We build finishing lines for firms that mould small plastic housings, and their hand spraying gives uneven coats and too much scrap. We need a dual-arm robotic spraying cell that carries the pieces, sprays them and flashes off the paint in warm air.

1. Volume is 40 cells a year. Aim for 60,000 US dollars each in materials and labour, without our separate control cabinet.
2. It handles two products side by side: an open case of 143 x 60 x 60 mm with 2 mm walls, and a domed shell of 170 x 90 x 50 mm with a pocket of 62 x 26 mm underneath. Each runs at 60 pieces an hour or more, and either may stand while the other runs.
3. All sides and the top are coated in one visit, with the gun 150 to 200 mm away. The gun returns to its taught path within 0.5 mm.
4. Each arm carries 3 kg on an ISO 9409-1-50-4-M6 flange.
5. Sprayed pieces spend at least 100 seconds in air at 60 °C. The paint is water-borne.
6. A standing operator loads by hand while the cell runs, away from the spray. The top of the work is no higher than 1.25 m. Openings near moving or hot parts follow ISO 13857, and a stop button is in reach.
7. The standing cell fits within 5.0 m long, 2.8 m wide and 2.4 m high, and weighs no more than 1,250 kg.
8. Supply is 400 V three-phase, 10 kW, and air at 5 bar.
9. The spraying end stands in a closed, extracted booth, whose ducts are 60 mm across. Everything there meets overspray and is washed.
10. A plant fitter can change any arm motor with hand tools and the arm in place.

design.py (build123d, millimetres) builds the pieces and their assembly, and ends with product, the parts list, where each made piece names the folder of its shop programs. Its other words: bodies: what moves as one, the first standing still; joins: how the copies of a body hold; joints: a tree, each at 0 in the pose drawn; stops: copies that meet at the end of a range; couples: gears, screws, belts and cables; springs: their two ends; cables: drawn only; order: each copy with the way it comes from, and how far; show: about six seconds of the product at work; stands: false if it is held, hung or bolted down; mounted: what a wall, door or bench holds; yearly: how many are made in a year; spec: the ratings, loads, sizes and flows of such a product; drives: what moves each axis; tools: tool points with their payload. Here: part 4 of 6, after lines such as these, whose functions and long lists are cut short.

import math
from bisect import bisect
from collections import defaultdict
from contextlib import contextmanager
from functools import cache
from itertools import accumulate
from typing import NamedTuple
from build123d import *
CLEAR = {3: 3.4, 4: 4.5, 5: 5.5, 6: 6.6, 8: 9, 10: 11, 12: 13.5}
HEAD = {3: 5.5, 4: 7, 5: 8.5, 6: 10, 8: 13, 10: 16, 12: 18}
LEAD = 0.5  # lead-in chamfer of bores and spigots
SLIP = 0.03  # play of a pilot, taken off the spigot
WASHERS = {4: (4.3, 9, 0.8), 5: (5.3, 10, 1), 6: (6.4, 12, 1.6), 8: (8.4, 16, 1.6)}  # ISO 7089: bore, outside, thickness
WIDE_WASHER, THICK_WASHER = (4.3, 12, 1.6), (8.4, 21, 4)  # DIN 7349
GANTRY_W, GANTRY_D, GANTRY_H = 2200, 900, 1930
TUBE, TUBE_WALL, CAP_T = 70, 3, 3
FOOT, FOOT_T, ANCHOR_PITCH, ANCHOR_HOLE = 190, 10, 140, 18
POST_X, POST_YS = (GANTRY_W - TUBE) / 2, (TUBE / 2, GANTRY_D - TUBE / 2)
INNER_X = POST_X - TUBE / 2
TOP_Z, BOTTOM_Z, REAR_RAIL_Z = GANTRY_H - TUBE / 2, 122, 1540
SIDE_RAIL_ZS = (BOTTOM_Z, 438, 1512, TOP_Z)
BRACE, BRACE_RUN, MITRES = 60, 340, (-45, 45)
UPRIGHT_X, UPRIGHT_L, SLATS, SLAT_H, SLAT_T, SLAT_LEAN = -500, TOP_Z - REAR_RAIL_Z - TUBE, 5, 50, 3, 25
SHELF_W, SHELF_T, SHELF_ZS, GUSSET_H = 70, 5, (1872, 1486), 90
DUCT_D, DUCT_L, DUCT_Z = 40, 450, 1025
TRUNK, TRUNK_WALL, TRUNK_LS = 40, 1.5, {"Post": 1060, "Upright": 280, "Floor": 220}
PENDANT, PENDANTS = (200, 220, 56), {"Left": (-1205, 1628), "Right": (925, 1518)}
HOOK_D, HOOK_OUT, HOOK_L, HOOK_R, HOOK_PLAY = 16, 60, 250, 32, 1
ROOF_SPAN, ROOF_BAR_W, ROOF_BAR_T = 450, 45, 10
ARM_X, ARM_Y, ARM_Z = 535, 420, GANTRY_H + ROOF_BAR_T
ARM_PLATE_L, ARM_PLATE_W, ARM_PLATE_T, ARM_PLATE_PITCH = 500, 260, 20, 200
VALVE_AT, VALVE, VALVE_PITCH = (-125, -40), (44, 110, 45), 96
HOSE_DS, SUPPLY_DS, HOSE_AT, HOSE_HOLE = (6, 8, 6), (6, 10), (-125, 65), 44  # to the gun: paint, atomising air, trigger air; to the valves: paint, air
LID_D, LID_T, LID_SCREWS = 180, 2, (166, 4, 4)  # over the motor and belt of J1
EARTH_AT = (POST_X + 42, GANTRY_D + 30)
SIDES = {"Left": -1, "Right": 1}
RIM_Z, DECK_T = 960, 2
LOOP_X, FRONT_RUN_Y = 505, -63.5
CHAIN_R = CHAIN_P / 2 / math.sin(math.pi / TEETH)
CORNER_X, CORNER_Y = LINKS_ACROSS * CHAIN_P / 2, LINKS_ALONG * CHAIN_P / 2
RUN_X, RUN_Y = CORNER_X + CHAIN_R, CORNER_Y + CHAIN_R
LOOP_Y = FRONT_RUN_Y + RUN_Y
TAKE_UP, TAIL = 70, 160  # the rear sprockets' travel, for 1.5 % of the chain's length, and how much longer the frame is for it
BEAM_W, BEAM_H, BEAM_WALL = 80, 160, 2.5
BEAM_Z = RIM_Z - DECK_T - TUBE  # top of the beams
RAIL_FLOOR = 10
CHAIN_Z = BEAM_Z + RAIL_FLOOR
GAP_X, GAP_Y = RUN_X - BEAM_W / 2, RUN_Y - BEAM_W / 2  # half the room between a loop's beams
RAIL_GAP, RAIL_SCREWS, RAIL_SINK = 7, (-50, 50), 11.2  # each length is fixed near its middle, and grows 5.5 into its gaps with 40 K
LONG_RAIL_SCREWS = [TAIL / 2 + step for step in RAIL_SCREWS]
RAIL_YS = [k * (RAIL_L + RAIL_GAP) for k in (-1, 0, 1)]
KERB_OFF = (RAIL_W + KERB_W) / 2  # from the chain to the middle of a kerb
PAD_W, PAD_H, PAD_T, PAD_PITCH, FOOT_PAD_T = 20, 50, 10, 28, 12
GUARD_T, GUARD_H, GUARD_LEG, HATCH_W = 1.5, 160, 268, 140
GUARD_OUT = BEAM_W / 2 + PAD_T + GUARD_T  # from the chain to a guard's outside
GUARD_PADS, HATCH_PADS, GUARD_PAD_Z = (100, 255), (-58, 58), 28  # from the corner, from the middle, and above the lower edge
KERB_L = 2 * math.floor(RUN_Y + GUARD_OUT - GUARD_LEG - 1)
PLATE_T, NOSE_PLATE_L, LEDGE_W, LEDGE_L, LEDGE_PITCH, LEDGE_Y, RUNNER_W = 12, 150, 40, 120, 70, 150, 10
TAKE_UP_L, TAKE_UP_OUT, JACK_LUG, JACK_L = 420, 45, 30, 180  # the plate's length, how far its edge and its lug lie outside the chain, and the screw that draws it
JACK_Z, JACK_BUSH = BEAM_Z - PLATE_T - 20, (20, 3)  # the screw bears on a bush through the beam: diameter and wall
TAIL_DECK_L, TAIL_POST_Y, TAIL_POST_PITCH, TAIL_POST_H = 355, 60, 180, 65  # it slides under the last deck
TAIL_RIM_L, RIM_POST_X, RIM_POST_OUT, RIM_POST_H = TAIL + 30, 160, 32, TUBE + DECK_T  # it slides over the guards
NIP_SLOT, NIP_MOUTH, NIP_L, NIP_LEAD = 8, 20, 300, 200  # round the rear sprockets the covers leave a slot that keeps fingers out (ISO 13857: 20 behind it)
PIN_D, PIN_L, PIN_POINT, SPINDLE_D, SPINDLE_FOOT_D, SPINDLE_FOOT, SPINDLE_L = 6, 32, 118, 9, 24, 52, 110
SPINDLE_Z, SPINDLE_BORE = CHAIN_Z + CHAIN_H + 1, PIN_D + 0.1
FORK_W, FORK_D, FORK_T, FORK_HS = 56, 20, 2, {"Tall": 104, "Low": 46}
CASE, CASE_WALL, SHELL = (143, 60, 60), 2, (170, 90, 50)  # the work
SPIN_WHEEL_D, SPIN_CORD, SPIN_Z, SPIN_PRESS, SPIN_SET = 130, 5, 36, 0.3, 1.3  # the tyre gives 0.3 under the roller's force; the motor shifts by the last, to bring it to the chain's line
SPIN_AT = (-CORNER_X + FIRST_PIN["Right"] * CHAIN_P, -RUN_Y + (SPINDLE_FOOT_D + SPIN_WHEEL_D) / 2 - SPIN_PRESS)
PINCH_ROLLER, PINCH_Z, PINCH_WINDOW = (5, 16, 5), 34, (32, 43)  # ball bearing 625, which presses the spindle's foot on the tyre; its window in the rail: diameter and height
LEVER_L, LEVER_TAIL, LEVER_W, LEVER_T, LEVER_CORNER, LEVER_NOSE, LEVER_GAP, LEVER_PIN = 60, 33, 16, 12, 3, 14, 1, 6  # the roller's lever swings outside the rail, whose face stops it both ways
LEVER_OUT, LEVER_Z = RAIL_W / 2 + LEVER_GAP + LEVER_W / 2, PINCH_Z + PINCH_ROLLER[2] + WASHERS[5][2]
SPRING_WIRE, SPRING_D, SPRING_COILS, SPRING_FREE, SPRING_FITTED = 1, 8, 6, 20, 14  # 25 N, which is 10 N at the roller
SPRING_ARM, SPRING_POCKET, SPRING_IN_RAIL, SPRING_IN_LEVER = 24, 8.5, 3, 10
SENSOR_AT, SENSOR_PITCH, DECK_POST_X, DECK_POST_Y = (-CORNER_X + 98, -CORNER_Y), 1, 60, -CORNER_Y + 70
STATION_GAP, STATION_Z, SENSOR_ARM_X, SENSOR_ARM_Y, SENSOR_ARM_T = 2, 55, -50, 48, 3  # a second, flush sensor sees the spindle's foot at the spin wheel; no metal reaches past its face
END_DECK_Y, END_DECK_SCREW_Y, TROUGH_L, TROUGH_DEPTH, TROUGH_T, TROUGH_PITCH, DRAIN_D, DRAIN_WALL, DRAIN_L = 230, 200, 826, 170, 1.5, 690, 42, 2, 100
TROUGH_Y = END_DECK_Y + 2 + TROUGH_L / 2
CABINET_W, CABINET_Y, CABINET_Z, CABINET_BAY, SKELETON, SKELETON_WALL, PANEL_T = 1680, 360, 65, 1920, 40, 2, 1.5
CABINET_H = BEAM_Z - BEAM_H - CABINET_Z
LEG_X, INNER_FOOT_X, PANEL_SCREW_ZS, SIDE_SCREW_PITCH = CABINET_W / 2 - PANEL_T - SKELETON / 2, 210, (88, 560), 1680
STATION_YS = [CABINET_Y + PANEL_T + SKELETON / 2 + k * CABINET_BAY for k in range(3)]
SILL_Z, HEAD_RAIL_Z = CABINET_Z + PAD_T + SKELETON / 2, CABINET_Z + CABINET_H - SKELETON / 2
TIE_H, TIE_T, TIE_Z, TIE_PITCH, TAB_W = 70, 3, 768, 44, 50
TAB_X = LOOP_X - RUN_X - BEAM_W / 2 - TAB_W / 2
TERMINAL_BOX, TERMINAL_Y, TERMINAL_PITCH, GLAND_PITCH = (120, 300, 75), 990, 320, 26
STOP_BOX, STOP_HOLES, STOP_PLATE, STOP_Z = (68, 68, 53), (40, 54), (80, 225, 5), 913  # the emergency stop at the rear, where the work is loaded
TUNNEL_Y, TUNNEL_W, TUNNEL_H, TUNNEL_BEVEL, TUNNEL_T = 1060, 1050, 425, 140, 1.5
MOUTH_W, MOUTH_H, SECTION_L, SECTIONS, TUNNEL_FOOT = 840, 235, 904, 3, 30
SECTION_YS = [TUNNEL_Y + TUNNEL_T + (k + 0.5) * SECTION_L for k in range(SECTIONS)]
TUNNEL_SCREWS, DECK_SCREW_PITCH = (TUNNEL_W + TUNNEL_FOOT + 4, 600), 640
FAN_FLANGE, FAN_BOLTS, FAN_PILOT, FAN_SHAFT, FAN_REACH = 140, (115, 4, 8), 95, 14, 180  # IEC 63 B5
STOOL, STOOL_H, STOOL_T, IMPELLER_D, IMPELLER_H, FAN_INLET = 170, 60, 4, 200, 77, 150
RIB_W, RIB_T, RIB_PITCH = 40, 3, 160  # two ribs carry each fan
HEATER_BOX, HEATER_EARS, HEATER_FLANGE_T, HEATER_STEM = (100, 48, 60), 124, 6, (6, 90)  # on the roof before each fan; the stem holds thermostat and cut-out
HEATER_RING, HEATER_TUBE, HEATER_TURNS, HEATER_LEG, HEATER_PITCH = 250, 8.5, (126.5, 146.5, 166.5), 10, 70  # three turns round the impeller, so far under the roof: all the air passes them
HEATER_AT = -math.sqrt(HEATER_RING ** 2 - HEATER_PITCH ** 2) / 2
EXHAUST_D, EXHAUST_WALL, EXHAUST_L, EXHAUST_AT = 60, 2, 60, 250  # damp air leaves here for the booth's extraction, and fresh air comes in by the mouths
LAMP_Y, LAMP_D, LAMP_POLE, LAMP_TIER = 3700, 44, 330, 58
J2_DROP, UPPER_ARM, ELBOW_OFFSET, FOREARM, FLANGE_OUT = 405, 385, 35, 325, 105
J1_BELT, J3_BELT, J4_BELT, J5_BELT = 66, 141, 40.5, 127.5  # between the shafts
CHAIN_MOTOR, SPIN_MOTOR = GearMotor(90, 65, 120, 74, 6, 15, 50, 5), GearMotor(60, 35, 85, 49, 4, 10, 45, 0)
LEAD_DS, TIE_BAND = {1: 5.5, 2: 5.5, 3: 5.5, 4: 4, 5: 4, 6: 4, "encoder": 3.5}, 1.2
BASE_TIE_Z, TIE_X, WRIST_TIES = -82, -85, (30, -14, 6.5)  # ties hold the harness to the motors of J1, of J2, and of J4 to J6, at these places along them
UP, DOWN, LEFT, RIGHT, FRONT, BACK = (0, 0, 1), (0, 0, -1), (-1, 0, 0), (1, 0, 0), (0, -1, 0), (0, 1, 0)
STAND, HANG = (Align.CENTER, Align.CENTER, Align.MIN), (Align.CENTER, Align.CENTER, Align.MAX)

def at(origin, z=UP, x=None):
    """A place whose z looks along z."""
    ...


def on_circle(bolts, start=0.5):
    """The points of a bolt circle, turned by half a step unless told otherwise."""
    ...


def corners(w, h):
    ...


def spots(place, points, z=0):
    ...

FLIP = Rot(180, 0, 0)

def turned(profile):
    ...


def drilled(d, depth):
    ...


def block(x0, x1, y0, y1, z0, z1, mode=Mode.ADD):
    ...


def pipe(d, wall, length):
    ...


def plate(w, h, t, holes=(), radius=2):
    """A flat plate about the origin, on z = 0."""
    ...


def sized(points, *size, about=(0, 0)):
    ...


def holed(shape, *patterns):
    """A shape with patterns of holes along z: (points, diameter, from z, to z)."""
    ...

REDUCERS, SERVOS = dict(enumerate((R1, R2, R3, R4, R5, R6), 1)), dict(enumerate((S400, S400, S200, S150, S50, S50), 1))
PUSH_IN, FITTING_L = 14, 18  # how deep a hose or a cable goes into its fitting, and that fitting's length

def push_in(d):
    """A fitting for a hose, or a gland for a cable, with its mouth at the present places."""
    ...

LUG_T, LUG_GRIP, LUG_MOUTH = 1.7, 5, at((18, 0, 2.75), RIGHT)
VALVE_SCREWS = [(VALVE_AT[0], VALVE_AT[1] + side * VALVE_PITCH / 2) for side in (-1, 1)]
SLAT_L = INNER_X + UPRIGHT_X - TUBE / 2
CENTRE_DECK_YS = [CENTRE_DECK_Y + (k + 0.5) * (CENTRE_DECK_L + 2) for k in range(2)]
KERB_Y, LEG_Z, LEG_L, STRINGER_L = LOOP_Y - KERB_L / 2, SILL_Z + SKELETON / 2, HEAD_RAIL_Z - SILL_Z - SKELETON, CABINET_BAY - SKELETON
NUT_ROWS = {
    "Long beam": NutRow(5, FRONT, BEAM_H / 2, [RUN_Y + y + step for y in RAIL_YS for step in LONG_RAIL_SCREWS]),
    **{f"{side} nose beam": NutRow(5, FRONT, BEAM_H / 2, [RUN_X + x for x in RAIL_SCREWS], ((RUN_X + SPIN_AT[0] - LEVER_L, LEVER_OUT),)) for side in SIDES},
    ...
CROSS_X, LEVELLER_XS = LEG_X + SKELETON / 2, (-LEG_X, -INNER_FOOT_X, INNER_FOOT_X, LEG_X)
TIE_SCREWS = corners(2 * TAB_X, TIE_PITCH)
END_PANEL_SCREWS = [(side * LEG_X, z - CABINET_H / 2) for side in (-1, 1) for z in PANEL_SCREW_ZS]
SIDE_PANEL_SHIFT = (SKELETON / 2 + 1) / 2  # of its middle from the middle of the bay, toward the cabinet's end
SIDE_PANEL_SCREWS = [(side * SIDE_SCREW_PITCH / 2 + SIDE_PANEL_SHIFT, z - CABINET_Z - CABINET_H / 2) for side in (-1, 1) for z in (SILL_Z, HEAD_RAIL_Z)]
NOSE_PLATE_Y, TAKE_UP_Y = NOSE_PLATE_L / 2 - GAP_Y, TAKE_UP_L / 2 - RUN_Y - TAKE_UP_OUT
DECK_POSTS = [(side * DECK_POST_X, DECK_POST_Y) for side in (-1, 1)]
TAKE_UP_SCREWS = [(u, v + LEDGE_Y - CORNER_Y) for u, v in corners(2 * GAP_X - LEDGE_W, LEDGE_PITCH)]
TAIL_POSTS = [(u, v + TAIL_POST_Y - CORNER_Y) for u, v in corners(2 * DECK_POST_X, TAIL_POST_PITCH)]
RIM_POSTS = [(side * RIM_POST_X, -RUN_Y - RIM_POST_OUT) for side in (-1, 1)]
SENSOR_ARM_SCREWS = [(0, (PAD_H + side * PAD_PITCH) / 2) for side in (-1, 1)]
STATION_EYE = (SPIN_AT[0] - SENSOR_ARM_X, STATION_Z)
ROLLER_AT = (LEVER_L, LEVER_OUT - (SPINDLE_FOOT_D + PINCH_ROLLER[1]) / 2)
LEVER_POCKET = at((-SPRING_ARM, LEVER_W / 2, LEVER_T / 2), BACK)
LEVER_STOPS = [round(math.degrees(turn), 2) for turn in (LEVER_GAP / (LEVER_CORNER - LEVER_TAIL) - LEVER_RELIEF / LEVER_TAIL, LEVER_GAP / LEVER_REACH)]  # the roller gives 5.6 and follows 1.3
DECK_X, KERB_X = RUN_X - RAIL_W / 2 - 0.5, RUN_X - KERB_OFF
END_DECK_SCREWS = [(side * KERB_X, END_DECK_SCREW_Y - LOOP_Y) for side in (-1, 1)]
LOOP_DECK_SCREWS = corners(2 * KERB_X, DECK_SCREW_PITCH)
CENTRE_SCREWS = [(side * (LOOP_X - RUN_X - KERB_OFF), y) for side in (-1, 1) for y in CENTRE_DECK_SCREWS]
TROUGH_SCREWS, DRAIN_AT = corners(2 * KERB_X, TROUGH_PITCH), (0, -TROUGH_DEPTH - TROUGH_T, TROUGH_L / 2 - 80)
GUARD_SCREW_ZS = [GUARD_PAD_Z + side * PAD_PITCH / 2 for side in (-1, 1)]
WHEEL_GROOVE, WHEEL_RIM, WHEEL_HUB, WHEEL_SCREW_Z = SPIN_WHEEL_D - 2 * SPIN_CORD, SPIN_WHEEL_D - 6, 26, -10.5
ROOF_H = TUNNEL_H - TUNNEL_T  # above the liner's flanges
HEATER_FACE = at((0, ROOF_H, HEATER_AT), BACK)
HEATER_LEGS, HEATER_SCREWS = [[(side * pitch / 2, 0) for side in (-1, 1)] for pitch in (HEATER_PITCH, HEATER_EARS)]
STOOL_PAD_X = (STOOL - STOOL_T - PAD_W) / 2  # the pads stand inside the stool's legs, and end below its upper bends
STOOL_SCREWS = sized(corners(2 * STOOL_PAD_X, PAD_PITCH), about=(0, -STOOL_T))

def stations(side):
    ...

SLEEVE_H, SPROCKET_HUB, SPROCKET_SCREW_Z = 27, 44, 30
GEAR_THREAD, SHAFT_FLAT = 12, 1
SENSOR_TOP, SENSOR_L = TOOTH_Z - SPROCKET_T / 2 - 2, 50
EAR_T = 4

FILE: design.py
VALVE_PORTS = [at((x, VALVE_PITCH / 2 - 6, VALVE[2] - 10), BACK) for x in (-14, 0, 14)]
VALVE_FEEDS = [(at((-VALVE[0] / 2 - 10, y, 25), LEFT), d) for y, d in zip((24, 0, -24), (5, *SUPPLY_DS))]  # the solenoids' lead, paint and air


def make_valve_block():
    with BuildPart() as valves:
        add(plate(*VALVE[:2], EAR_T, [(0, side * VALVE_PITCH / 2, CLEAR[4]) for side in (-1, 1)]))
        add(plate(VALVE[0], VALVE_PITCH - 20, VALVE[2]))
        for port, d in (*zip(VALVE_PORTS, HOSE_DS), *VALVE_FEEDS):
            with Locations(port):
                push_in(d)
    return valves.part


def make_trunking(kind):
    """Slotted duct along z; it sticks on with its face y = 0."""
    length = TRUNK_LS[kind]
    with BuildPart() as duct:
        block(-TRUNK / 2, TRUNK / 2, 0, TRUNK, 0, length)
        block(TRUNK_WALL - TRUNK / 2, TRUNK / 2 - TRUNK_WALL, TRUNK_WALL, TRUNK - TRUNK_WALL, 0, length, Mode.SUBTRACT)
        with Locations(*[(0, TRUNK / 2, z) for z in range(10, length, 20)]):
            Box(TRUNK, TRUNK - 14, 8, mode=Mode.SUBTRACT)
    return duct.part


PENDANT_TOP = 22
STOP_AT = at((55, PENDANT[2] / 2, PENDANT_TOP - 50), BACK)


def make_pendant():
    """In its black dust cover; it hangs by an eye along x."""
    w, h, t = PENDANT
    with BuildPart() as pendant:
        with BuildSketch(Plane.XZ):
            with Locations((0, PENDANT_TOP - h / 2)):
                RectangleRounded(w, h, 40)
        extrude(amount=t / 2, both=True)
        fillet(pendant.edges().filter_by(Axis.Y, reverse=True), 18)
        with Locations(at((w, 0, 0), RIGHT)):
            drilled(HOOK_D + HOOK_PLAY, 2 * w)
    return pendant.part


def make_stop_button():
    return turned([(0, 0), (20, 0), (20, 12), (32, 12), (32, 22, 4), (0, 22)])


STOP_GLAND, STOP_FLOOR = at((0, -STOP_BOX[1] / 2 - 16, STOP_BOX[2] / 2), FRONT), 4


def make_stop_box():
    """Its screws lie at the bottom of four wells."""
    with BuildPart() as box:
        add(holed(plate(*STOP_BOX, sized(corners(*STOP_HOLES), CLEAR[4]), 6), (corners(*STOP_HOLES), HEAD[4] + 2, STOP_FLOOR, STOP_BOX[2])))
        with Locations(STOP_GLAND):
            push_in(7)
    return box.part


def make_stop_mushroom():
    return turned([(0, 0), (28, 0), (28, 18), (40, 18), (40, 30, 5), (0, 30)])


HEATER_GLAND, HEATER_TERMINAL = at((HEATER_BOX[0] / 2 + 16, 12, HEATER_BOX[2] - 20), RIGHT), 25  # the gland stands beside the screw under it


def make_heater():
    """z = 0 is the roof's top; its flange lies under the roof, and the fan's axis toward -y. The turns are drawn as closed rings"""
    with BuildPart() as heater:
        with Locations((0, 0, -TUNNEL_T - HEATER_FLANGE_T)):
            add(plate(HEATER_EARS + 16, 30, HEATER_FLANGE_T, [*sized(HEATER_SCREWS, 5), (0, 0, HEATER_STEM[0] + 1)]))
        with Locations(*spots(Pos(0, 0, HEATER_TERMINAL), HEATER_LEGS)):
            Cylinder(HEATER_LEG / 2, HEATER_TERMINAL + HEATER_TURNS[-1] + HEATER_LEG / 2, align=HANG)
        with Locations(*[(0, HEATER_AT, -z) for z in HEATER_TURNS]):
            Torus(HEATER_RING / 2, HEATER_TUBE / 2)
    return heater.part


def make_heater_box():
    """z = 0 is the roof's top."""
    with BuildPart() as box:
        add(plate(HEATER_EARS + 16, HEATER_BOX[1], EAR_T, sized(HEATER_SCREWS, CLEAR[5])))
        add(plate(*HEATER_BOX, radius=6))
        Cylinder(HEATER_STEM[0] / 2, HEATER_STEM[1], align=HANG)
        with Locations(*spots(Pos(0, 0, HEATER_TERMINAL), HEATER_LEGS)):
            drilled(HEATER_LEG + 0.5, HEATER_TERMINAL)
        with Locations(HEATER_GLAND):
            push_in(7)
    return box.part


FAN_FLANGE_T, FAN_BODY, FAN_L, FAN_BOX = 9, 92, 215, (-95, 70)


def make_fan_motor():
    """z = 0 is the flange's face; the shaft points down."""
    with BuildPart() as motor:
        add(turned([(0, -3), (FAN_PILOT, -3), (FAN_PILOT, 0), (FAN_FLANGE, 0), (FAN_FLANGE, FAN_FLANGE_T), (FAN_BODY, FAN_FLANGE_T), (FAN_BODY, 150), (100, 150), (100, FAN_L, 9), (0, FAN_L)]))
        with Locations((0, 0, 84)):
            with PolarLocations(0, 4):
                with Locations(*[(0, y) for y in range(-24, 25, 12)]):
                    Box(56, 3, 120, align=(Align.MIN, Align.CENTER, Align.CENTER))
        block(FAN_BOX[0], -40, -32, 32, FAN_BOX[1], FAN_BOX[1] + 66)
        with Locations(*spots(Pos(0, 0, FAN_FLANGE_T), on_circle(FAN_BOLTS))):
            drilled(CLEAR[FAN_BOLTS[2]], FAN_FLANGE_T)
        add(turned([(0, -4), (FAN_SHAFT + 0.1, -4), (FAN_SHAFT + 0.1, 30), (51, 30), (51, 120.1), (0, 120.1)]), mode=Mode.SUBTRACT)
    return motor.part


def make_fan_rotor():
    with BuildPart() as rotor:
        add(turned([(0, -FAN_REACH), (FAN_SHAFT - SLIP, -FAN_REACH, LEAD), (FAN_SHAFT - SLIP, 30.1), (50, 30.1), (50, 120), (0, 120)]))
        block(FAN_SHAFT / 2 - SHAFT_FLAT, FAN_SHAFT, -FAN_SHAFT, FAN_SHAFT, -FAN_REACH, 50 - FAN_REACH, Mode.SUBTRACT)
    return rotor.part


IMPELLER_HUB, IMPELLER_SCREW_Z = 32, 14


def make_impeller():
    """z = 0 is its back plate; the inlet looks down."""
    with BuildPart() as fan:
        add(turned([(FAN_SHAFT, -12), (IMPELLER_HUB, -12), (IMPELLER_HUB, -2), (IMPELLER_D, -2), (IMPELLER_D, 0), (IMPELLER_HUB, 0), (IMPELLER_HUB, 24), (FAN_SHAFT, 24)]))
        with Locations((0, 0, -IMPELLER_H)):
            add(pipe(IMPELLER_D, (IMPELLER_D - FAN_INLET) / 2, 2))
            with PolarLocations(0.39 * IMPELLER_D, 10):
                Box(46, 2, IMPELLER_H - 1, rotation=(0, 0, 40), align=STAND)
        with Locations(at((IMPELLER_HUB / 2, 0, IMPELLER_SCREW_Z), RIGHT)):
            drilled(6, IMPELLER_HUB / 2)
    return fan.part


def make_lamp_pole():
    return turned([(0, 1 - FOOT_PAD_T), (12, 1 - FOOT_PAD_T), (12, 0), (36, 0), (36, 10, 3), (20, 10), (20, LAMP_POLE - 34), (LAMP_D, LAMP_POLE - 30), (LAMP_D, LAMP_POLE), (0, LAMP_POLE)])


def make_lamp_tier():
    return turned([(0, 0), (LAMP_D, 0, 1), (LAMP_D, LAMP_TIER, 2), (0, LAMP_TIER)])


def make_work_case():
    """An open plastic case; z = 0 is its ceiling, which lies on the fork."""
    w, d, h = CASE
    with BuildPart() as case:
        with Locations((0, 0, CASE_WALL - h)):
            add(plate(w, d, h, radius=5))
            add(plate(w - 2 * CASE_WALL, d - 2 * CASE_WALL, h - CASE_WALL, radius=3), mode=Mode.SUBTRACT)
    return case.part


def make_work_shell():
    """A domed plastic shell, held like the case."""
    w, d, h = SHELL
    with BuildPart() as shell:
        for turn in (0, 25, 50, 70, 84):
            with BuildSketch(Plane.XY.offset(h * math.sin(math.radians(turn)) - FORK_HS["Low"] + 2)):
                Ellipse(w / 2 * math.cos(math.radians(turn)), d / 2 * math.cos(math.radians(turn)))
        loft()
        with Locations((0, 0, -h)):
            add(plate(FORK_W + 6, FORK_D + 6, h), mode=Mode.SUBTRACT)
    return shell.part

# ---------------------------------------------------------------- where the copies stand, and the order in which they go together
def along(place, x, y, z):
    return (place * Pos(x, y, z)).position - place.position


def out(place, distance):
    return along(place, 0, 0, distance)


def xyz(vector):
    return [round(v, 4) + 0.0 for v in vector]


class Build:
    """Collects places, bodies, joins, joints and steps. A move leads from a piece's place outward."""

    def __init__(self):
        self.places, self.bodies, self.body = defaultdict(list), defaultdict(list), "frame"
        self.joins, self.joints, self.couples, self.drives, self.stops, self.cables, self.tools, self.flows, self.order, self.groups = [], [], [], [], [], [], [], [], [], 0
        self.springs, self.rollers = [], {}

    def copy(self, piece, place, body=None):
        self.places[piece].append(place)
        self.bodies[body or self.body].append(name := f"{piece}-{len(self.places[piece])}")
        return name

    def step(self, copies, *moves, **words):
        if len(moves) > 1:
            words["path"] = [xyz(move) for move in moves]
        elif moves:
            words |= {"from": xyz(Vector(moves[0]).normalized()), "travel": round(Vector(moves[0]).length)}
        self.order.append({"put": copies, **words})
        return copies

    def put(self, piece, places, *moves, body=None, **joins):
        """One copy, or a list of them; weld=[...] and the like join each to those copies."""
        several = isinstance(places, list)
        copies = self.step([self.copy(piece, place, body) for place in (places if several else [places])], *moves)
        self.joins += [[copy, other, how] for how, others in joins.items() for other in others for copy in copies]
        return copies if several else copies[0]

    def unit(self, parts, *moves):
        return self.step([self.copy(*part) for part in parts], *moves)

    def screws(self, kind, m, length, places, travel=60, body=None):
        ways = defaultdict(list)
        for place in places:
            ways[tuple(xyz(out(place, travel)))].append(place)
        for way, same in ways.items():
            self.put(f"{kind} screw M{m}x{length}", same, way, body=body)

    def washed(self, m, length, places, travel=60):
        """Cap screws on washers."""
        self.put(f"Washer M{m}", places, out(places[0], travel))
        self.screws("Cap", m, length, [place * Pos(0, 0, WASHERS[m][2]) for place in places], travel)

    @contextmanager
    def group(self, name, *moves):
        outer, self.order, self.groups = self.order, [], self.groups + 1
        name = f"{name} {self.groups}"
        yield
        outer.append({"group": name, "steps": self.order})
        self.order = outer
        self.step([f"@{name}"], *moves)

    def hinge(self, name, on, place, moves=None, **words):
        self.joints.append({"name": name, "type": "hinge", "on": on, "moves": moves or name, "at": xyz(place.position), "axis": xyz(out(place, 1)), **words})

    def drive(self, joint, by, rated, peak, speed, brake=False):
        self.drives.append({"joint": joint, "by": by, "rated": rated, "peak": peak, "speed": speed, "brake": brake})

    def cable(self, d, finish, points):
        """Through points (body, position), and at its ends along the first and the last stretch."""
        ways = [(points[min(k + 1, len(points) - 1)][1] - p).normalized() + (p - points[max(k - 1, 0)][1]).normalized() if 0 < k < len(points) - 1
                else points[1][1] - p if k == 0 else p - points[-2][1] for k, (_, p) in enumerate(points)]
        self.cables.append({"d": d, "finish": finish, "through": [[body, xyz(p), xyz(way.normalized())] for (body, p), way in zip(points, ways)]})


cell = Build()
cell.bodies["frame"] = []
LIFT, DROP = (0, 0, 300), (0, 0, -120)


def lying(origin, way):
    """A tube's place along a level way, with its +y side down."""
    return at(origin, way, Vector(way).cross(Vector(UP)))


def standing(origin, way):
    """The place of a rail, a bar or a folded sheet along a level way, with its +y side up."""
    return at(origin, way, Vector(UP).cross(Vector(way)))


LOOPS = {side: Pos(way * LOOP_X, LOOP_Y) for side, way in SIDES.items()}
ENDS = (Pos(), Rot(0, 0, 180))
FRAME_ENDS = (ENDS[0], Pos(0, TAIL) * ENDS[1])
STOP_FACE = at((0, STATION_YS[-1], CABINET_Z + CABINET_H), BACK, LEFT)
JACK_FACE = at((0, RUN_Y + TAIL + BEAM_W / 2, JACK_Z), BACK)
FOOT_PAD_Z = SILL_Z - SKELETON / 2 - FOOT_PAD_T


def guard_corners(loop):
    return [loop * Pos(i * (RUN_X + GUARD_OUT), j * (RUN_Y + GUARD_OUT) + TAIL * (j > 0), RIM_Z - GUARD_H) * Rot(0, 0, 90 * k) for k, (i, j) in enumerate(((-1, -1), (1, -1), (1, 1), (-1, 1)))]


def weld_cabinet():
    """Gives the head rails, and the places of the terminal box and of the earth screw."""
    sills = cell.put("Sill", [lying((-CROSS_X, y, SILL_Z), RIGHT) for y in STATION_YS])
    heads = []
    for sill, y in zip(sills, STATION_YS):
        cell.put("Foot pad", [standing((x, y, FOOT_PAD_Z + FOOT_PAD_T / 2), BACK) for x in LEVELLER_XS], DROP, weld=[sill])
        legs = cell.put("Middle leg" if y == STATION_YS[1] else "Leg", [Pos(x, y, LEG_Z) * ENDS[y == STATION_YS[-1]] for x in (-LEG_X, LEG_X)], LIFT, weld=[sill])
        heads.append(cell.put("Head rail", lying((-CROSS_X, y, HEAD_RAIL_Z), RIGHT), LIFT, weld=legs))
    stringers = [cell.put("Stringer", Pos(0, y + CABINET_BAY / 2) * end * lying((LEG_X, (SKELETON - CABINET_BAY) / 2, z), BACK), along(end, 100, 0, 0), weld=cross[k:k + 2])
                 for k, y in enumerate(STATION_YS[:-1]) for z, cross in ((SILL_Z, sills), (HEAD_RAIL_Z, heads)) for end in ENDS[::-1]]
    cell.put("Stop plate", STOP_FACE * Pos(0, 0, -STOP_PLATE[2]), LIFT, weld=heads[-1:])
    box = Pos(6 - LEG_X, TERMINAL_Y, LEG_Z + PAD_T)
    cell.put("Screw pad", [box * standing((0, side * TERMINAL_PITCH / 2, -PAD_T / 2), RIGHT) for side in (-1, 1)], (0, 0, 100), weld=stringers[:1])
    return heads, box, weld_earth_boss(Pos(-LEG_X, TERMINAL_Y + TERMINAL_PITCH / 2 + 70, LEG_Z), stringers[0])


def weld_earth_boss(place, frame):
    """Gives its top, which is left bare."""
    cell.put("Earth boss", place * standing((0, 0, PAD_T / 2), BACK), (0, 0, 100), weld=[frame])
    return place * Pos(0, 0, PAD_T)


def earth(place, run):
    cell.put("Earth lug", place, (0, 0, 40))
    cell.washed(6, 12, [place * Pos(0, 0, LUG_T)])
    cell.cable(3.8, "#9ab52a rubber", fixed([*leaving(place * LUG_MOUTH, LUG_GRIP), *run]))


def leaving(mouth, depth=PUSH_IN):
    """The first two points of a hose or cable that comes out of a fitting."""
    return [(mouth * Pos(0, 0, z)).position for z in (-depth, 20)]


def weld_loop(side, heads):
    loop, middle = LOOPS[side], BEAM_Z - BEAM_H / 2
    beams = cell.put("Long beam", [loop * end * lying((RUN_X, -RUN_Y, middle), BACK) for end in FRAME_ENDS], LIFT, weld=heads)  # at +x and at -x
    noses = [cell.put(piece, loop * end * lying((-RUN_X, -RUN_Y, middle), RIGHT), along(end, 0, -200, 0), weld=beams) for piece, end in zip((f"{side} nose beam", "Tail beam"), FRAME_ENDS)]
    cell.put("Jack bush", bush := loop * JACK_FACE * Pos(0, 0, -BEAM_W), out(bush, 100), weld=noses[1:])
    nose_plate = cell.put("Nose plate", loop * Pos(0, NOSE_PLATE_Y, BEAM_Z - PLATE_T), LIFT, weld=[*beams, noses[0]])
    cell.put("Screw pad", loop * Pos(SENSOR_ARM_X, SENSOR_ARM_Y + PAD_T / 2 - RUN_Y, BEAM_Z + PAD_H / 2), (0, 0, 100), weld=[nose_plate])
    kerbs = []
    for beam, way in zip(beams, (1, -1)):
        cell.put("Ledge", loop * standing((way * (GAP_X - LEDGE_W / 2), CORNER_Y - LEDGE_Y, BEAM_Z - 1.5 * PLATE_T), BACK), LIFT, weld=[beam])
        cell.put("Runner", loop * standing((way * (GAP_X - RUNNER_W / 2), RUN_Y, BEAM_Z - PLATE_T - PAD_W / 2), BACK), LIFT, weld=[beam])
        kerbs.append(cell.put("Inner kerb", loop * lying((way * KERB_X, -KERB_L / 2, BEAM_Z + TUBE / 2), BACK), LIFT, weld=[beam]))
        cell.put("Plain kerb" if way == SIDES[side] else "Outer kerb", loop * lying((way * (RUN_X + KERB_OFF), -KERB_L / 2, BEAM_Z + TUBE / 2), BACK), LIFT, weld=[beam])
    outward = ENDS[side == "Left"]
    cell.put("Bearer", [loop * Pos(0, y + step * TUNNEL_SCREWS[1] / 2 - LOOP_Y) * outward * lying((-GAP_X, 0, BEAM_Z + TUBE - SKELETON / 2), RIGHT) for y in SECTION_YS for step in (-1, 1)], LIFT, weld=kerbs)
    ring, off = [noses[0], beams[0], noses[1], beams[1]], GUARD_T + PAD_T / 2
    for k, corner in enumerate(guard_corners(loop)):
        cell.put("Screw pad", [corner * Pos(d, off, GUARD_PAD_Z) for d in GUARD_PADS], along(corner, 0, -60, 0), weld=[ring[k]])
        cell.put("Screw pad", [corner * Pos(off, d, GUARD_PAD_Z) * Rot(0, 0, 90) for d in GUARD_PADS], along(corner, -60, 0, 0), weld=[ring[k - 1]])
    for end, nose in zip(FRAME_ENDS, noses):
        cell.put("Screw pad", [loop * end * Pos(x, off - RUN_Y - GUARD_OUT, RIM_Z - GUARD_H + GUARD_PAD_Z) for x in HATCH_PADS], along(end, 0, -60, 0), weld=[nose])
    cell.put("Tie tab", Pos(SIDES[side] * TAB_X, CABINET_Y + TIE_T + PAD_T / 2, TIE_Z), (0, -600, 0), weld=[beams[side == "Right"]])


def set_rivet_nuts():
    """After painting."""
    for piece, row in NUT_ROWS.items():
        for k, tube in enumerate(cell.places[piece], 1):
            places = [tube * place for place in row.places()]
            cell.put(f"Rivet nut M{row.thread}", places, out(places[0], 100), crimp=[f"{piece}-{k}"])


def fit_gear_motor(name, g, place, body):
    parts = cell.unit([(f"{name} motor", place), (f"{name} motor shaft", place, body)], out(place, -100))
    seats = spots(place, corners(g.pitch, g.pitch), PLATE_T)
    if g is SPIN_MOTOR:
        cell.put("Wide washer", seats, (0, 0, 60))
        seats = [place * Pos(0, 0, WIDE_WASHER[2]) for place in seats]
    cell.screws("Cap", g.thread, 20, seats)
    return parts


def fit_idler(name, place):
    wheel = cell.unit([("Idler sleeve", place), ("Idler wheel", place, name)], (0, 0, 100))[1]
    cell.screws("Cap", 12, 40, [place * Pos(0, 0, SLEEVE_H)])
    cell.hinge(name, "frame", place)
    return name, wheel


def fit_rails(piece, places, screws, *moves):
    rails = cell.put(piece, places, *moves, (0, 0, 100))
    cell.screws("Countersunk", 5, 16, [place * at((0, RAIL_FLOOR, z), BACK) for place in places for z in screws], 100)
    return list(rails)


def fit_station_sensor(top):
    """It looks at the foot of the spindle that stands at the spin wheel. Gives the way of its lead, to behind the nose plate."""
    face = top * at((SENSOR_ARM_X, SENSOR_ARM_Y - RUN_Y, 0), FRONT)
    eye = face * Pos(*STATION_EYE)
    tip = eye * Pos(0, 0, SENSOR_ARM_Y - SPINDLE_FOOT_D / 2 - STATION_GAP)
    with cell.group("station sensor", (0, 0, 100)):
        cell.put("Sensor arm", face)
        cell.put("Station sensor", tip, out(face, 60))
        for nut in (eye * Pos(0, 0, SENSOR_ARM_T), eye * FLIP):
            cell.put("Sensor nut", nut, out(nut, 50))
    cell.screws("Cap", 4, 12, spots(face, SENSOR_ARM_SCREWS, SENSOR_ARM_T), 14)
    return [(tip * Pos(0, y, -SENSOR_L - z)).position for y, z in ((0, 0), (0, 60), (-6, 115), (-40, 145))]


def fit_pinch_roller(side, top, rail):
    """The sprung roller backs the spindle at the wheel. Where none stands, its lever lies against the rail."""
    lever, roller, rest = f"{side} roller lever", f"{side} roller", LEVER_STOPS[1] * (0 in BARE_PINS[side])
    post = top * Pos(SPIN_AT[0] - LEVER_L, -RUN_Y - LEVER_OUT)
    pivot = post * Pos(0, 0, LEVER_Z) * Rot(0, 0, rest)
    axle = pivot * Pos(*ROLLER_AT, PINCH_Z - LEVER_Z)
    floor = pivot * LEVER_POCKET * Pos(0, 0, SPRING_ARM * math.radians(rest) / 2 - SPRING_IN_LEVER)  # at rest the spring is 0.5 longer than drawn
    cell.put("Lever post", post, (0, 0, 60))
    with cell.group("roller lever", (0, -25, 0), (0, 0, 100)):
        arm = cell.put("Roller lever", pivot, body=lever)
        cell.put("Washer M5", axle * Pos(0, 0, PINCH_ROLLER[2]), (0, 0, -20), body=lever)
        cell.rollers[side] = cell.unit([("Roller inner ring", axle, lever), ("Roller outer ring", axle, roller)], (0, 0, -20))[1]
        cell.screws("Button", 5, 16, [axle * FLIP], 30, lever)
        spring = cell.put("Roller spring", floor, out(floor, 30), body=lever)
    cell.put("Shoulder screw", pivot, (0, 0, 60))
    ends = [round(LEVER_STOPS[0] - rest, 2), 0]
    cell.hinge(lever, "frame", pivot, range=ends)
    cell.hinge(roller, lever, axle)
    cell.springs.append({"copy": spring, "from": [lever, xyz(floor.position)], "to": ["frame", xyz((floor * Pos(0, 0, SPRING_FITTED)).position)]})
    cell.stops += [{"joint": lever, "at": end, "between": [arm, rail]} for end in ends[:1 + bool(rest)]]


def fit_track(side):
    """Drives, rails and chain. Gives the chain, the spin wheel's tyre, and how the loop's cables begin."""
    loop = LOOPS[side]
    top, rear = loop * Pos(0, 0, BEAM_Z), loop * Pos(0, 0, BEAM_Z) * ENDS[1]
    driven, wheel, hub, spin = f"{side} chain", f"{side} spin wheel", rear * Pos(CORNER_X, -CORNER_Y), top * Pos(*SPIN_AT, SPIN_Z)
    rails, cross_run = fit_rails("Long rail", [top * standing((x, y, 0), BACK) for x in (RUN_X, -RUN_X) for y in RAIL_YS], LONG_RAIL_SCREWS), standing((0, -RUN_Y, 0), LEFT)
    idlers = [fit_idler(f"{side} idler {k + 1}", top * Pos(x, -CORNER_Y)) for k, x in enumerate((-CORNER_X, CORNER_X))]
    cell.drive(wheel, fit_gear_motor("Spin", SPIN_MOTOR, top * Pos(*SPIN_AT, -PLATE_T), wheel), 1, 1, 220)
    cell.hinge(wheel, "frame", spin)
    with cell.group("spin wheel", (0, 0, 100)):
        cell.put("Spin wheel", spin, body=wheel)
        tyre = cell.put("Spin tyre", spin, (0, 0, 20), body=wheel)
    cell.put("Set screw M5x8", spin * at((SPIN_MOTOR.shaft / 2 - SHAFT_FLAT + 8, 0, WHEEL_SCREW_Z), RIGHT), (70, 0, 0), LIFT, body=wheel)
    cell.put("Tooth sensor", top * Pos(*SENSOR_AT), DROP)
    cell.put("Sensor nut", top * Pos(*SENSOR_AT, -PLATE_T) * FLIP, DROP)
    station = fit_station_sensor(top)
    rails += fit_rails("End rail", [top * cross_run], RAIL_SCREWS, (0, 0, 1), (0, -30, 0))
    fit_pinch_roller(side, top, rails[-1])
    with cell.group("take-up", LIFT):
        slide = cell.put("Take-up plate", rear * Pos(0, TAKE_UP_Y, -PLATE_T))
        cell.put("Jack lug", rear * Pos(0, -RUN_Y - JACK_LUG, JACK_Z - BEAM_Z), DROP, weld=[slide])
        cell.drive(driven, fit_gear_motor("Chain", CHAIN_MOTOR, hub * Pos(0, 0, -PLATE_T), driven), 20, 20, 60)
        drive_sprocket = cell.put("Drive sprocket", hub, (0, 0, 100), body=driven)
        cell.screws("Set", 6, 12, [hub * at((CHAIN_MOTOR.shaft / 2 + 0.4 * CHAIN_MOTOR.key + 12, 0, SPROCKET_SCREW_Z), RIGHT)], 30, driven)  # on the key
        idlers.append(fit_idler(f"{side} idler 3", rear * Pos(-CORNER_X, -CORNER_Y)))
        rails += fit_rails("End rail", [rear * cross_run], RAIL_SCREWS)
    cell.hinge(driven, "frame", hub)
    cell.put("Jack screw", jack := loop * JACK_FACE, out(jack, 200))  # it draws the chain tight; four screws then clamp the plate
    cell.put("Thick washer", spots(rear, TAKE_UP_SCREWS), (0, 0, 100))
    cell.screws("Cap", 8, 25, spots(rear, TAKE_UP_SCREWS, THICK_WASHER[2]), 100)
    chain = cell.step([cell.copy(f"{side} chain", loop * Pos(0, 0, CHAIN_Z))], in_place="wound")[0]
    cell.joins += [[chain, rail, "rests"] for rail in rails]
    cell.couples += [{"follows": name, "drive": driven, "between": [idler, drive_sprocket], "belt": chain} for name, idler in idlers]
    ends = [top * Pos(*SPIN_AT, -PLATE_T - SPIN_MOTOR.gear - SPIN_MOTOR.motor), top * Pos(*SENSOR_AT, SENSOR_TOP - SENSOR_L), hub * Pos(0, 0, -PLATE_T - CHAIN_MOTOR.gear - CHAIN_MOTOR.motor)]
    return chain, tyre, [*([end.position] for end in ends), station]


def cover_loop(side):
    loop = LOOPS[side]
    top = loop * Pos(0, 0, RIM_Z - DECK_T)
    front, rear = [loop * Pos(0, 0, BEAM_Z) * end for end in ENDS]
    cell.put("Deck post", spots(front, DECK_POSTS), (0, 0, 100))
    cell.put("End deck", front * Pos(0, 0, TUBE), LIFT)
    cell.screws("Button", 6, 12, spots(front, DECK_POSTS, TUBE + DECK_T))
    cell.screws("Button", 4, 8, spots(top, END_DECK_SCREWS, DECK_T))
    cell.put("Tail deck post", spots(rear, TAIL_POSTS), (0, 0, 100))
    cell.put("Tail deck", rear * Pos(0, 0, TAIL_POST_H), LIFT)
    for end in FRAME_ENDS:
        hatch = loop * end * standing((0, -RUN_Y - GUARD_OUT, RIM_Z - GUARD_H), RIGHT)
        cell.put("Hatch", hatch, along(hatch, -100, 0, 0))
        cell.screws("Button", 4, 10, [hatch * at((0, z, x), LEFT) for x in HATCH_PADS for z in GUARD_SCREW_ZS])
    for corner in guard_corners(loop):
        with cell.group("guard", LIFT):
            guard = cell.put("Corner guard", corner * Pos(0, 0, GUARD_H / 2))
            cell.put("Guard rim", corner * Pos(0, 0, GUARD_H - DECK_T), (0, 0, 50), weld=[guard])
        cell.screws("Button", 4, 10, [corner * place for d in GUARD_PADS for z in GUARD_SCREW_ZS for place in (at((d, 0, z), FRONT), at((0, d, z), LEFT))])
    cell.put("Tail rim post", spots(rear, RIM_POSTS), (0, 0, 100))
    trough = top * standing((0, TROUGH_Y - LOOP_Y, 0), BACK)
    with cell.group("trough", LIFT):
        pan = cell.put("Trough", trough)
        cell.put("Trough end", [trough * Pos(0, -TROUGH_DEPTH / 2, z) for z in (-TROUGH_L / 2, TROUGH_L / 2 - TROUGH_T)], LIFT, weld=[pan])
        drain = cell.put("Drain", trough * at(DRAIN_AT, FRONT), DROP, weld=[pan])
    cell.put("Drain coupling", mouth := trough * at(DRAIN_AT, FRONT) * Pos(0, 0, DRAIN_L), DROP, clamp=[drain])
    (x, y, z), floor = mouth.position, DRAIN_D / 2  # the hose lies under the cabinet, and leaves at its rear
    cell.cable(DRAIN_D, "#8b8e92 plastic", fixed([(x, y, z), (x, y, z - 100), (x, y + 30, 220), *((x, along, floor) for along in (y + 300, y + 500, *STATION_YS[1:]))]))
    cell.screws("Button", 4, 8, spots(top * Pos(0, TROUGH_Y - LOOP_Y), TROUGH_SCREWS, TROUGH_T))
    for y in SECTION_YS:
        sheet = top * Pos(0, y - LOOP_Y) * ENDS[side == "Left"]
        cell.put("Loop deck", sheet, LIFT)
        cell.screws("Button", 4, 8, spots(sheet, LOOP_DECK_SCREWS, DECK_T))


def cover_nips(side):
    """Both covers slide in along the runs, under the collars of the spindles that stand there."""
    rear = LOOPS[side] * Pos(0, 0, BEAM_Z) * ENDS[1]
    top, over = rear * Pos(0, 0, RIM_POST_H), (0, 0, 2.35)  # clear of the decks' screws
    cell.put("Nip spacer", spots(rear, TAIL_POSTS, TAIL_POST_H + DECK_T), (0, 0, 30))
    cell.put("Nip cover", top, over, (0, -NIP_L - 30, 0), LIFT)
    cell.screws("Button", 6, 20, spots(top, TAIL_POSTS, DECK_T))
    cell.put("Tail rim", top, over, (0, NIP_L + CHAIN_R + 30, 0), LIFT)
    cell.screws("Button", 6, 12, spots(top, RIM_POSTS, DECK_T))


def close_cabinet():
    tie = at((0, CABINET_Y + TIE_T, TIE_Z), FRONT)
    cell.put("Tie plate", tie, out(tie, 600))
    cell.screws("Button", 8, 12, spots(tie, TIE_SCREWS, TIE_T), 100)
    for y in CENTRE_DECK_YS:
        cell.put("Centre deck", deck := Pos(0, y, RIM_Z - DECK_T), LIFT)
        cell.screws("Button", 4, 8, spots(deck, CENTRE_SCREWS, DECK_T))
    middle = Pos(0, STATION_YS[1], CABINET_Z + CABINET_H / 2)
    for end in ENDS:
        panel = middle * end * at((0, -CABINET_BAY - SKELETON / 2, 0), FRONT)
        cell.put("End panel", panel, out(panel, 600))
        cell.screws("Button", 5, 10, spots(panel, END_PANEL_SCREWS, PANEL_T))
        for way in (1, -1):
            panel = middle * end * at((way * CROSS_X + (way < 0) * -PANEL_T, -CABINET_BAY / 2 - SIDE_PANEL_SHIFT, 0), RIGHT)
            cell.put("Side panel", panel, out(panel, way * 100))
            cell.screws("Button", 5, 10, [place if way > 0 else place * FLIP for place in spots(panel, SIDE_PANEL_SCREWS, PANEL_T * (way > 0))])


def fit_rear_stop():
    """Gives the way of its lead, over the head rail and into the cabinet."""
    box = STOP_FACE * Pos(0, STOP_Z - CABINET_Z - CABINET_H)
    cell.unit([("Stop box", box), ("Stop mushroom", box * Pos(0, 0, STOP_BOX[2]))], out(box, 100))
    cell.screws("Cap", 4, 10, spots(box, corners(*STOP_HOLES), STOP_FLOOR), 100)
    return [*leaving(box * STOP_GLAND), *((STOP_FACE * Pos(*point)).position for point in ((40, 65, 20), (70, 40, -30), (70, 0, -80)))]


BARE_PINS = {"Left": (0, 2), "Right": (12,)}  # the stations that carry no spindle


def load_spindles(side, chain, tyre, chosen):
    kind, work = {"Left": ("Low", "Work shell"), "Right": ("Tall", "Work case")}[side]
    for k, point in enumerate(stations(side)):
        place = LOOPS[side] * Pos(point.X, point.Y, SPINDLE_Z)
        if k not in BARE_PINS[side] and chosen(place.position.Y):
            spins = k == 0
            body = f"{side} spindle" if spins else None
            with cell.group("spindle", (0, 0, 100)):
                spindle = cell.put("Spindle", place, body=body, rests=[] if spins else [chain])
                fork = cell.put(f"{kind} fork", place * standing((0, 0, SPINDLE_L), BACK), (0, 0, 20), body=body, weld=[spindle])
            cell.put(work, place * Pos(0, 0, SPINDLE_L + FORK_HS[kind]), (0, 0, 100), body=body, rests=[fork])
            if spins:
                cell.hinge(body, "frame", place, lifts_off=True)
                cell.couples.append({"follows": body, "drive": f"{side} spin wheel", "between": [spindle, tyre], "friction": True})
                cell.couples.append({"follows": f"{side} roller", "drive": body, "between": [cell.rollers[side], spindle], "friction": True})
                cell.stops.append({"joint": f"{side} roller lever", "at": 0, "between": [cell.rollers[side], spindle]})


def fit_tunnel():
    """Gives how the cables of the heaters, the fans and the lamp begin."""
    leads = []
    for k, y in enumerate(SECTION_YS):
        floor, fan = standing((0, y, RIM_Z), BACK), f"fan {k + 1}"
        shell, motor = floor * Pos(0, TUNNEL_T), Pos(0, y, RIM_Z + TUNNEL_H + STOOL_H)
        cell.put("Tunnel liner", floor, (0, 0, 500))
        with cell.group("tunnel section", (0, 0, 500)):
            hood = cell.put("Tunnel shell", shell)
            cell.put("Tunnel rib", [shell * Pos(0, 0, (way * RIB_PITCH - RIB_T) / 2) for way in (-1, 1)], (0, 0, -500), weld=[hood])
            stool = cell.put("Fan stool", shell * Pos(0, ROOF_H), (0, 0, 100), weld=[hood])
            stool_ends = [motor * end * at((0, -STOOL / 2, -STOOL_H / 2), FRONT) for end in ENDS]
            for end in stool_ends:
                cell.put("Screw pad", [end * standing((side * STOOL_PAD_X, -STOOL_T, -PAD_T / 2), BACK) for side in (-1, 1)], out(end, 60), weld=[stool])
            cell.put("Exhaust stub", shell * at((0, ROOF_H, EXHAUST_AT), BACK), (0, 0, 100), weld=[hood])
            if k in (0, SECTIONS - 1):
                way = 1 if k else -1
                cell.put("Tunnel face", floor * Pos(0, 0, way * (SECTION_L + TUNNEL_T) / 2 - TUNNEL_T / 2), out(floor, way * 100), weld=[hood])
            if k == SECTIONS - 1:
                lamp = Pos(0, LAMP_Y, RIM_Z + TUNNEL_H + FOOT_PAD_T)
                cell.put("Foot pad", lamp * standing((0, 0, -FOOT_PAD_T / 2), BACK), (0, 0, 100), weld=[hood])
                tiers = [(f"Lamp {colour}", lamp * Pos(0, 0, LAMP_POLE + n * LAMP_TIER)) for n, colour in enumerate(("green", "yellow", "red"))]
                cell.unit([("Lamp pole", lamp), *tiers], (0, 0, 100))
                leads.append([(lamp * Pos(x, 0, 30)).position for x in (-10, -35)])
            cell.drive(fan, cell.unit([("Fan motor", motor), ("Fan rotor", motor, fan)], LIFT), 0.85, 1.9, 8400)
            cell.screws("Cap", FAN_BOLTS[2], 25, spots(motor, on_circle(FAN_BOLTS), FAN_FLANGE_T), 250)
            for u, v in on_circle(FAN_BOLTS):
                cell.put("Nylon nut", motor * Pos(u, v, -STOOL_T) * FLIP, (0, 0, -20), (0, 3 * v, 0))
            for end in stool_ends:
                cell.put("Stool end", end, out(end, 100))
                cell.screws("Button", 4, 10, spots(end, STOOL_SCREWS, PANEL_T))
            impeller = motor * Pos(0, 0, 12 - FAN_REACH)
            cell.put("Impeller", impeller, (0, 0, -400), body=fan)
            cell.screws("Set", 6, 10, [impeller * at((FAN_SHAFT / 2 - SHAFT_FLAT + 10, 0, IMPELLER_SCREW_Z), RIGHT)], 30, fan)
            roof = shell * HEATER_FACE
            cell.put("Heater", roof, (0, 0, -400))
            cell.put("Heater box", roof, (0, 0, 200))
            cell.screws("Cap", 5, 12, spots(roof, HEATER_SCREWS, EAR_T), 100)
        cell.screws("Button", 5, 12, spots(Pos(0, y, RIM_Z), corners(*TUNNEL_SCREWS), 2 * TUNNEL_T))
        cell.hinge(fan, "frame", motor)
        leads.append([(motor * Pos(FAN_BOX[0] + 20, 0, FAN_BOX[1] - z)).position for z in (0, 25)])
        leads.append(leaving(roof * HEATER_GLAND))
    return leads


def weld_gantry():
    """Gives the feet, the pendants' hooks and the place of the earth screw. The arms' plates, the valves and the trunking go on after coating."""
    front, rear = POST_YS
    posts, feet, rails, hooks = {}, {}, {}, {}
    for way in (-1, 1):
        x = way * POST_X
        with cell.group("side frame", *[(300, 0, 0)] * (way > 0)):
            for y in POST_YS:
                if y == rear:
                    rails[way] = cell.put("Side rail", [lying((x, TUBE, z), BACK) for z in SIDE_RAIL_ZS], (0, 100, 0), weld=[posts[way, front]])
                posts[way, y] = post = cell.put("Post", Pos(x, y, FOOT_T), *[(0, 100, 0)] * (y == rear), weld=rails.get(way, []))
                feet[way, y] = cell.put("Foot plate", Pos(x, y), DROP, weld=[post])
                cell.put("Post cap", Pos(x, y, GANTRY_H - CAP_T), (0, 0, 100), weld=[post])
        if way < 0:
            top = cell.put("Cross beam", [lying((-INNER_X, front, z), RIGHT) for z in (BOTTOM_Z, TOP_Z)], (100, 0, 0), weld=[posts[way, front]])
            back = cell.put("Cross beam", [lying((-INNER_X, rear, z), RIGHT) for z in (REAR_RAIL_Z, TOP_Z)], (100, 0, 0), weld=[posts[way, rear]])
    cell.joins += [[beam, posts[1, y], "weld"] for y, beams in zip(POST_YS, (top, back)) for beam in beams]
    upright = cell.put("Upright", Pos(UPRIGHT_X, rear, REAR_RAIL_Z + TUBE / 2), (0, 100, 0), weld=back)
    slats = [at((SLAT_L / 2 - INNER_X, rear, REAR_RAIL_Z + TUBE / 2 + (k + 0.5) * UPRIGHT_L / SLATS), RIGHT, UP) * Rot(0, 0, SLAT_LEAN) for k in range(SLATS)]
    cell.put("Slat", slats, (0, 100, 0), weld=[upright, posts[-1, rear]])
    for side, way in SIDES.items():
        for x in (way * ARM_X - ROOF_SPAN / 2, way * ARM_X + ROOF_SPAN / 2):
            member = cell.put("Side rail", lying((x, TUBE, TOP_Z), BACK), (0, 0, 100), weld=[top[1], back[1]])
            cell.put("Roof bar", standing((x, GANTRY_D / 2, GANTRY_H + ROOF_BAR_T / 2), BACK), (0, 0, 100), weld=[member])
        cell.put("Knee brace", at((way * INNER_X, rear, REAR_RAIL_Z - TUBE / 2 - BRACE_RUN), (-way, 0, 1), (-way, 0, -1)), (0, 100, 0), weld=[posts[way, rear], back[0]])
        cell.put("Post duct", Pos(way * POST_X, GANTRY_D - TUBE - DUCT_D / 2, DUCT_Z), (0, -100, 0), weld=[posts[way, rear]])
        z = PENDANTS[side][1]
        hooks[side] = cell.put("Pendant hook", Pos(way * POST_X, GANTRY_D, z) * Rot(0, 180, 0), (0, 100, 0), weld=[posts[way, rear]])
    for z, side_rail in zip(SHELF_ZS, rails[1][:1:-1]):
        shelf = cell.put("Shelf", standing((GANTRY_W / 2 + SHELF_W / 2, GANTRY_D / 2, z + SHELF_T / 2), BACK), (100, 0, 0), weld=[side_rail])
        for y in POST_YS:
            cell.put("Gusset", at((GANTRY_W / 2, y + SHELF_T / 2, z), FRONT), (100, 0, 0), weld=[shelf, posts[1, y]])
    boss = weld_earth_boss(Pos(*EARTH_AT, FOOT_T), feet[1, rear])
    cell.put("Upright trunking", Pos(UPRIGHT_X + TUBE / 2, rear, REAR_RAIL_Z + TUBE / 2 + 2) * Rot(0, 0, -90), (100, 0, 0), glue=[upright])
    for side, way in SIDES.items():
        cell.put("Post trunking", Pos(way * INNER_X, rear, FOOT_T + TRUNK + 1) * Rot(0, 0, 90 * way), (0, 100, 0), glue=[posts[way, rear]])
        top_face = Pos(way * ARM_X, ARM_Y, ARM_Z + ARM_PLATE_T)
        arm_plate = cell.put("Arm plate", top_face * Pos(0, 0, -ARM_PLATE_T), (0, 0, 100))
        cell.washed(8, 30, spots(top_face, corners(ROOF_SPAN, ARM_PLATE_PITCH)))
        cell.put("Hose grommet", top_face * Pos(*HOSE_AT), (0, 0, 50), snap=[arm_plate])
        cell.put("Service lid", top_face, (0, 0, 50))
        cell.screws("Button", LID_SCREWS[2], 8, spots(top_face, on_circle(LID_SCREWS, 0), LID_T))
        cell.put("Valve block", top_face * Pos(*VALVE_AT), (0, 0, 100))
        cell.screws("Cap", 4, 12, spots(top_face, VALVE_SCREWS, EAR_T))
    return list(feet.values()), hooks, boss


MOTOR_TIES = {1: at((0, J1_BELT, BASE_TIE_Z)), 2: at((TIE_X, 0, 0), RIGHT, UP), 4: at((0, WRIST_TIES[0], J4_BELT - ELBOW_OFFSET), BACK, LEFT),
              5: at((WRIST_TIES[1], J5_BELT, 0), LEFT, UP), 6: at((0, WRIST_TIES[2], 0), BACK, LEFT)}

def tie_gates(axis):
    """The leads lie in a row on the motor's side."""
    tie = MOTOR_TIES[axis]
    return [(axis - 1, (tie * Pos((SERVOS[axis].side + LEAD_DS[axis]) / 2 + 0.1, 0, z)).position, (along(tie, 0, 1, 0),)) for z in (-3, 3)]


def spiral_gates(link, z, rows, *across):
    """Round a joint at z: rows of x, radius and the angle from the top. The leads spread across, and along the radius."""
    outward = lambda angle: Vector(0, math.sin(math.radians(angle)), math.cos(math.radians(angle)))
    return [(link, Vector(x, 0, z) + outward(angle) * r, (*across, outward(angle))) for x, r, angle in rows]


# The harness passes gates: link, place, and the ways across which the leads spread (one way: side by side in a row)
# Each joint has a clip or a tie on both sides, so that no plug is pulled. Between them the leads are free: in a spiral round J3 and J5, and straight through J1 and J4 from behind their motors.
# Over these lengths they have no jacket: the cores lie loose and greased in a braided PTFE sleeve, and wind about each other instead of twisting. They are drawn as round leads
CABLE_PITCH, RING_D, ACROSS = 4.8, 7.8, {"x": RIGHT, "y": BACK, "z": UP}
BUNDLE = [(CABLE_PITCH * u / 2, CABLE_PITCH * v * 3 ** 0.5 / 2) for u, v in ((-1, 0), (1, 0), (0, 1), (0, -1), (-2, 1), (2, -1), (2, 1), (-2, -1), (-3, 0), (3, 0), (-1, 2), (1, -2))]
RING = sorted(on_circle((RING_D, 6), 0.25), key=lambda p: p[1])  # the wrist's six leads, as they lie in their clip
J3_SPIRAL = ((-71, 56, 55), (-72, 54, 100), (-72, 54, 140), (-72, 53, 180), (-74, 50, 215), (-75.5, 44, 250), (-75.5, 33, 280))
J5_SPIRAL = ((-56, 35, 10), (-56, 34, -40), (-56, 34, -90), (-56, 34, -135), (-56, 33, -180), (-57, 29, -225), (-59, 22, -270))
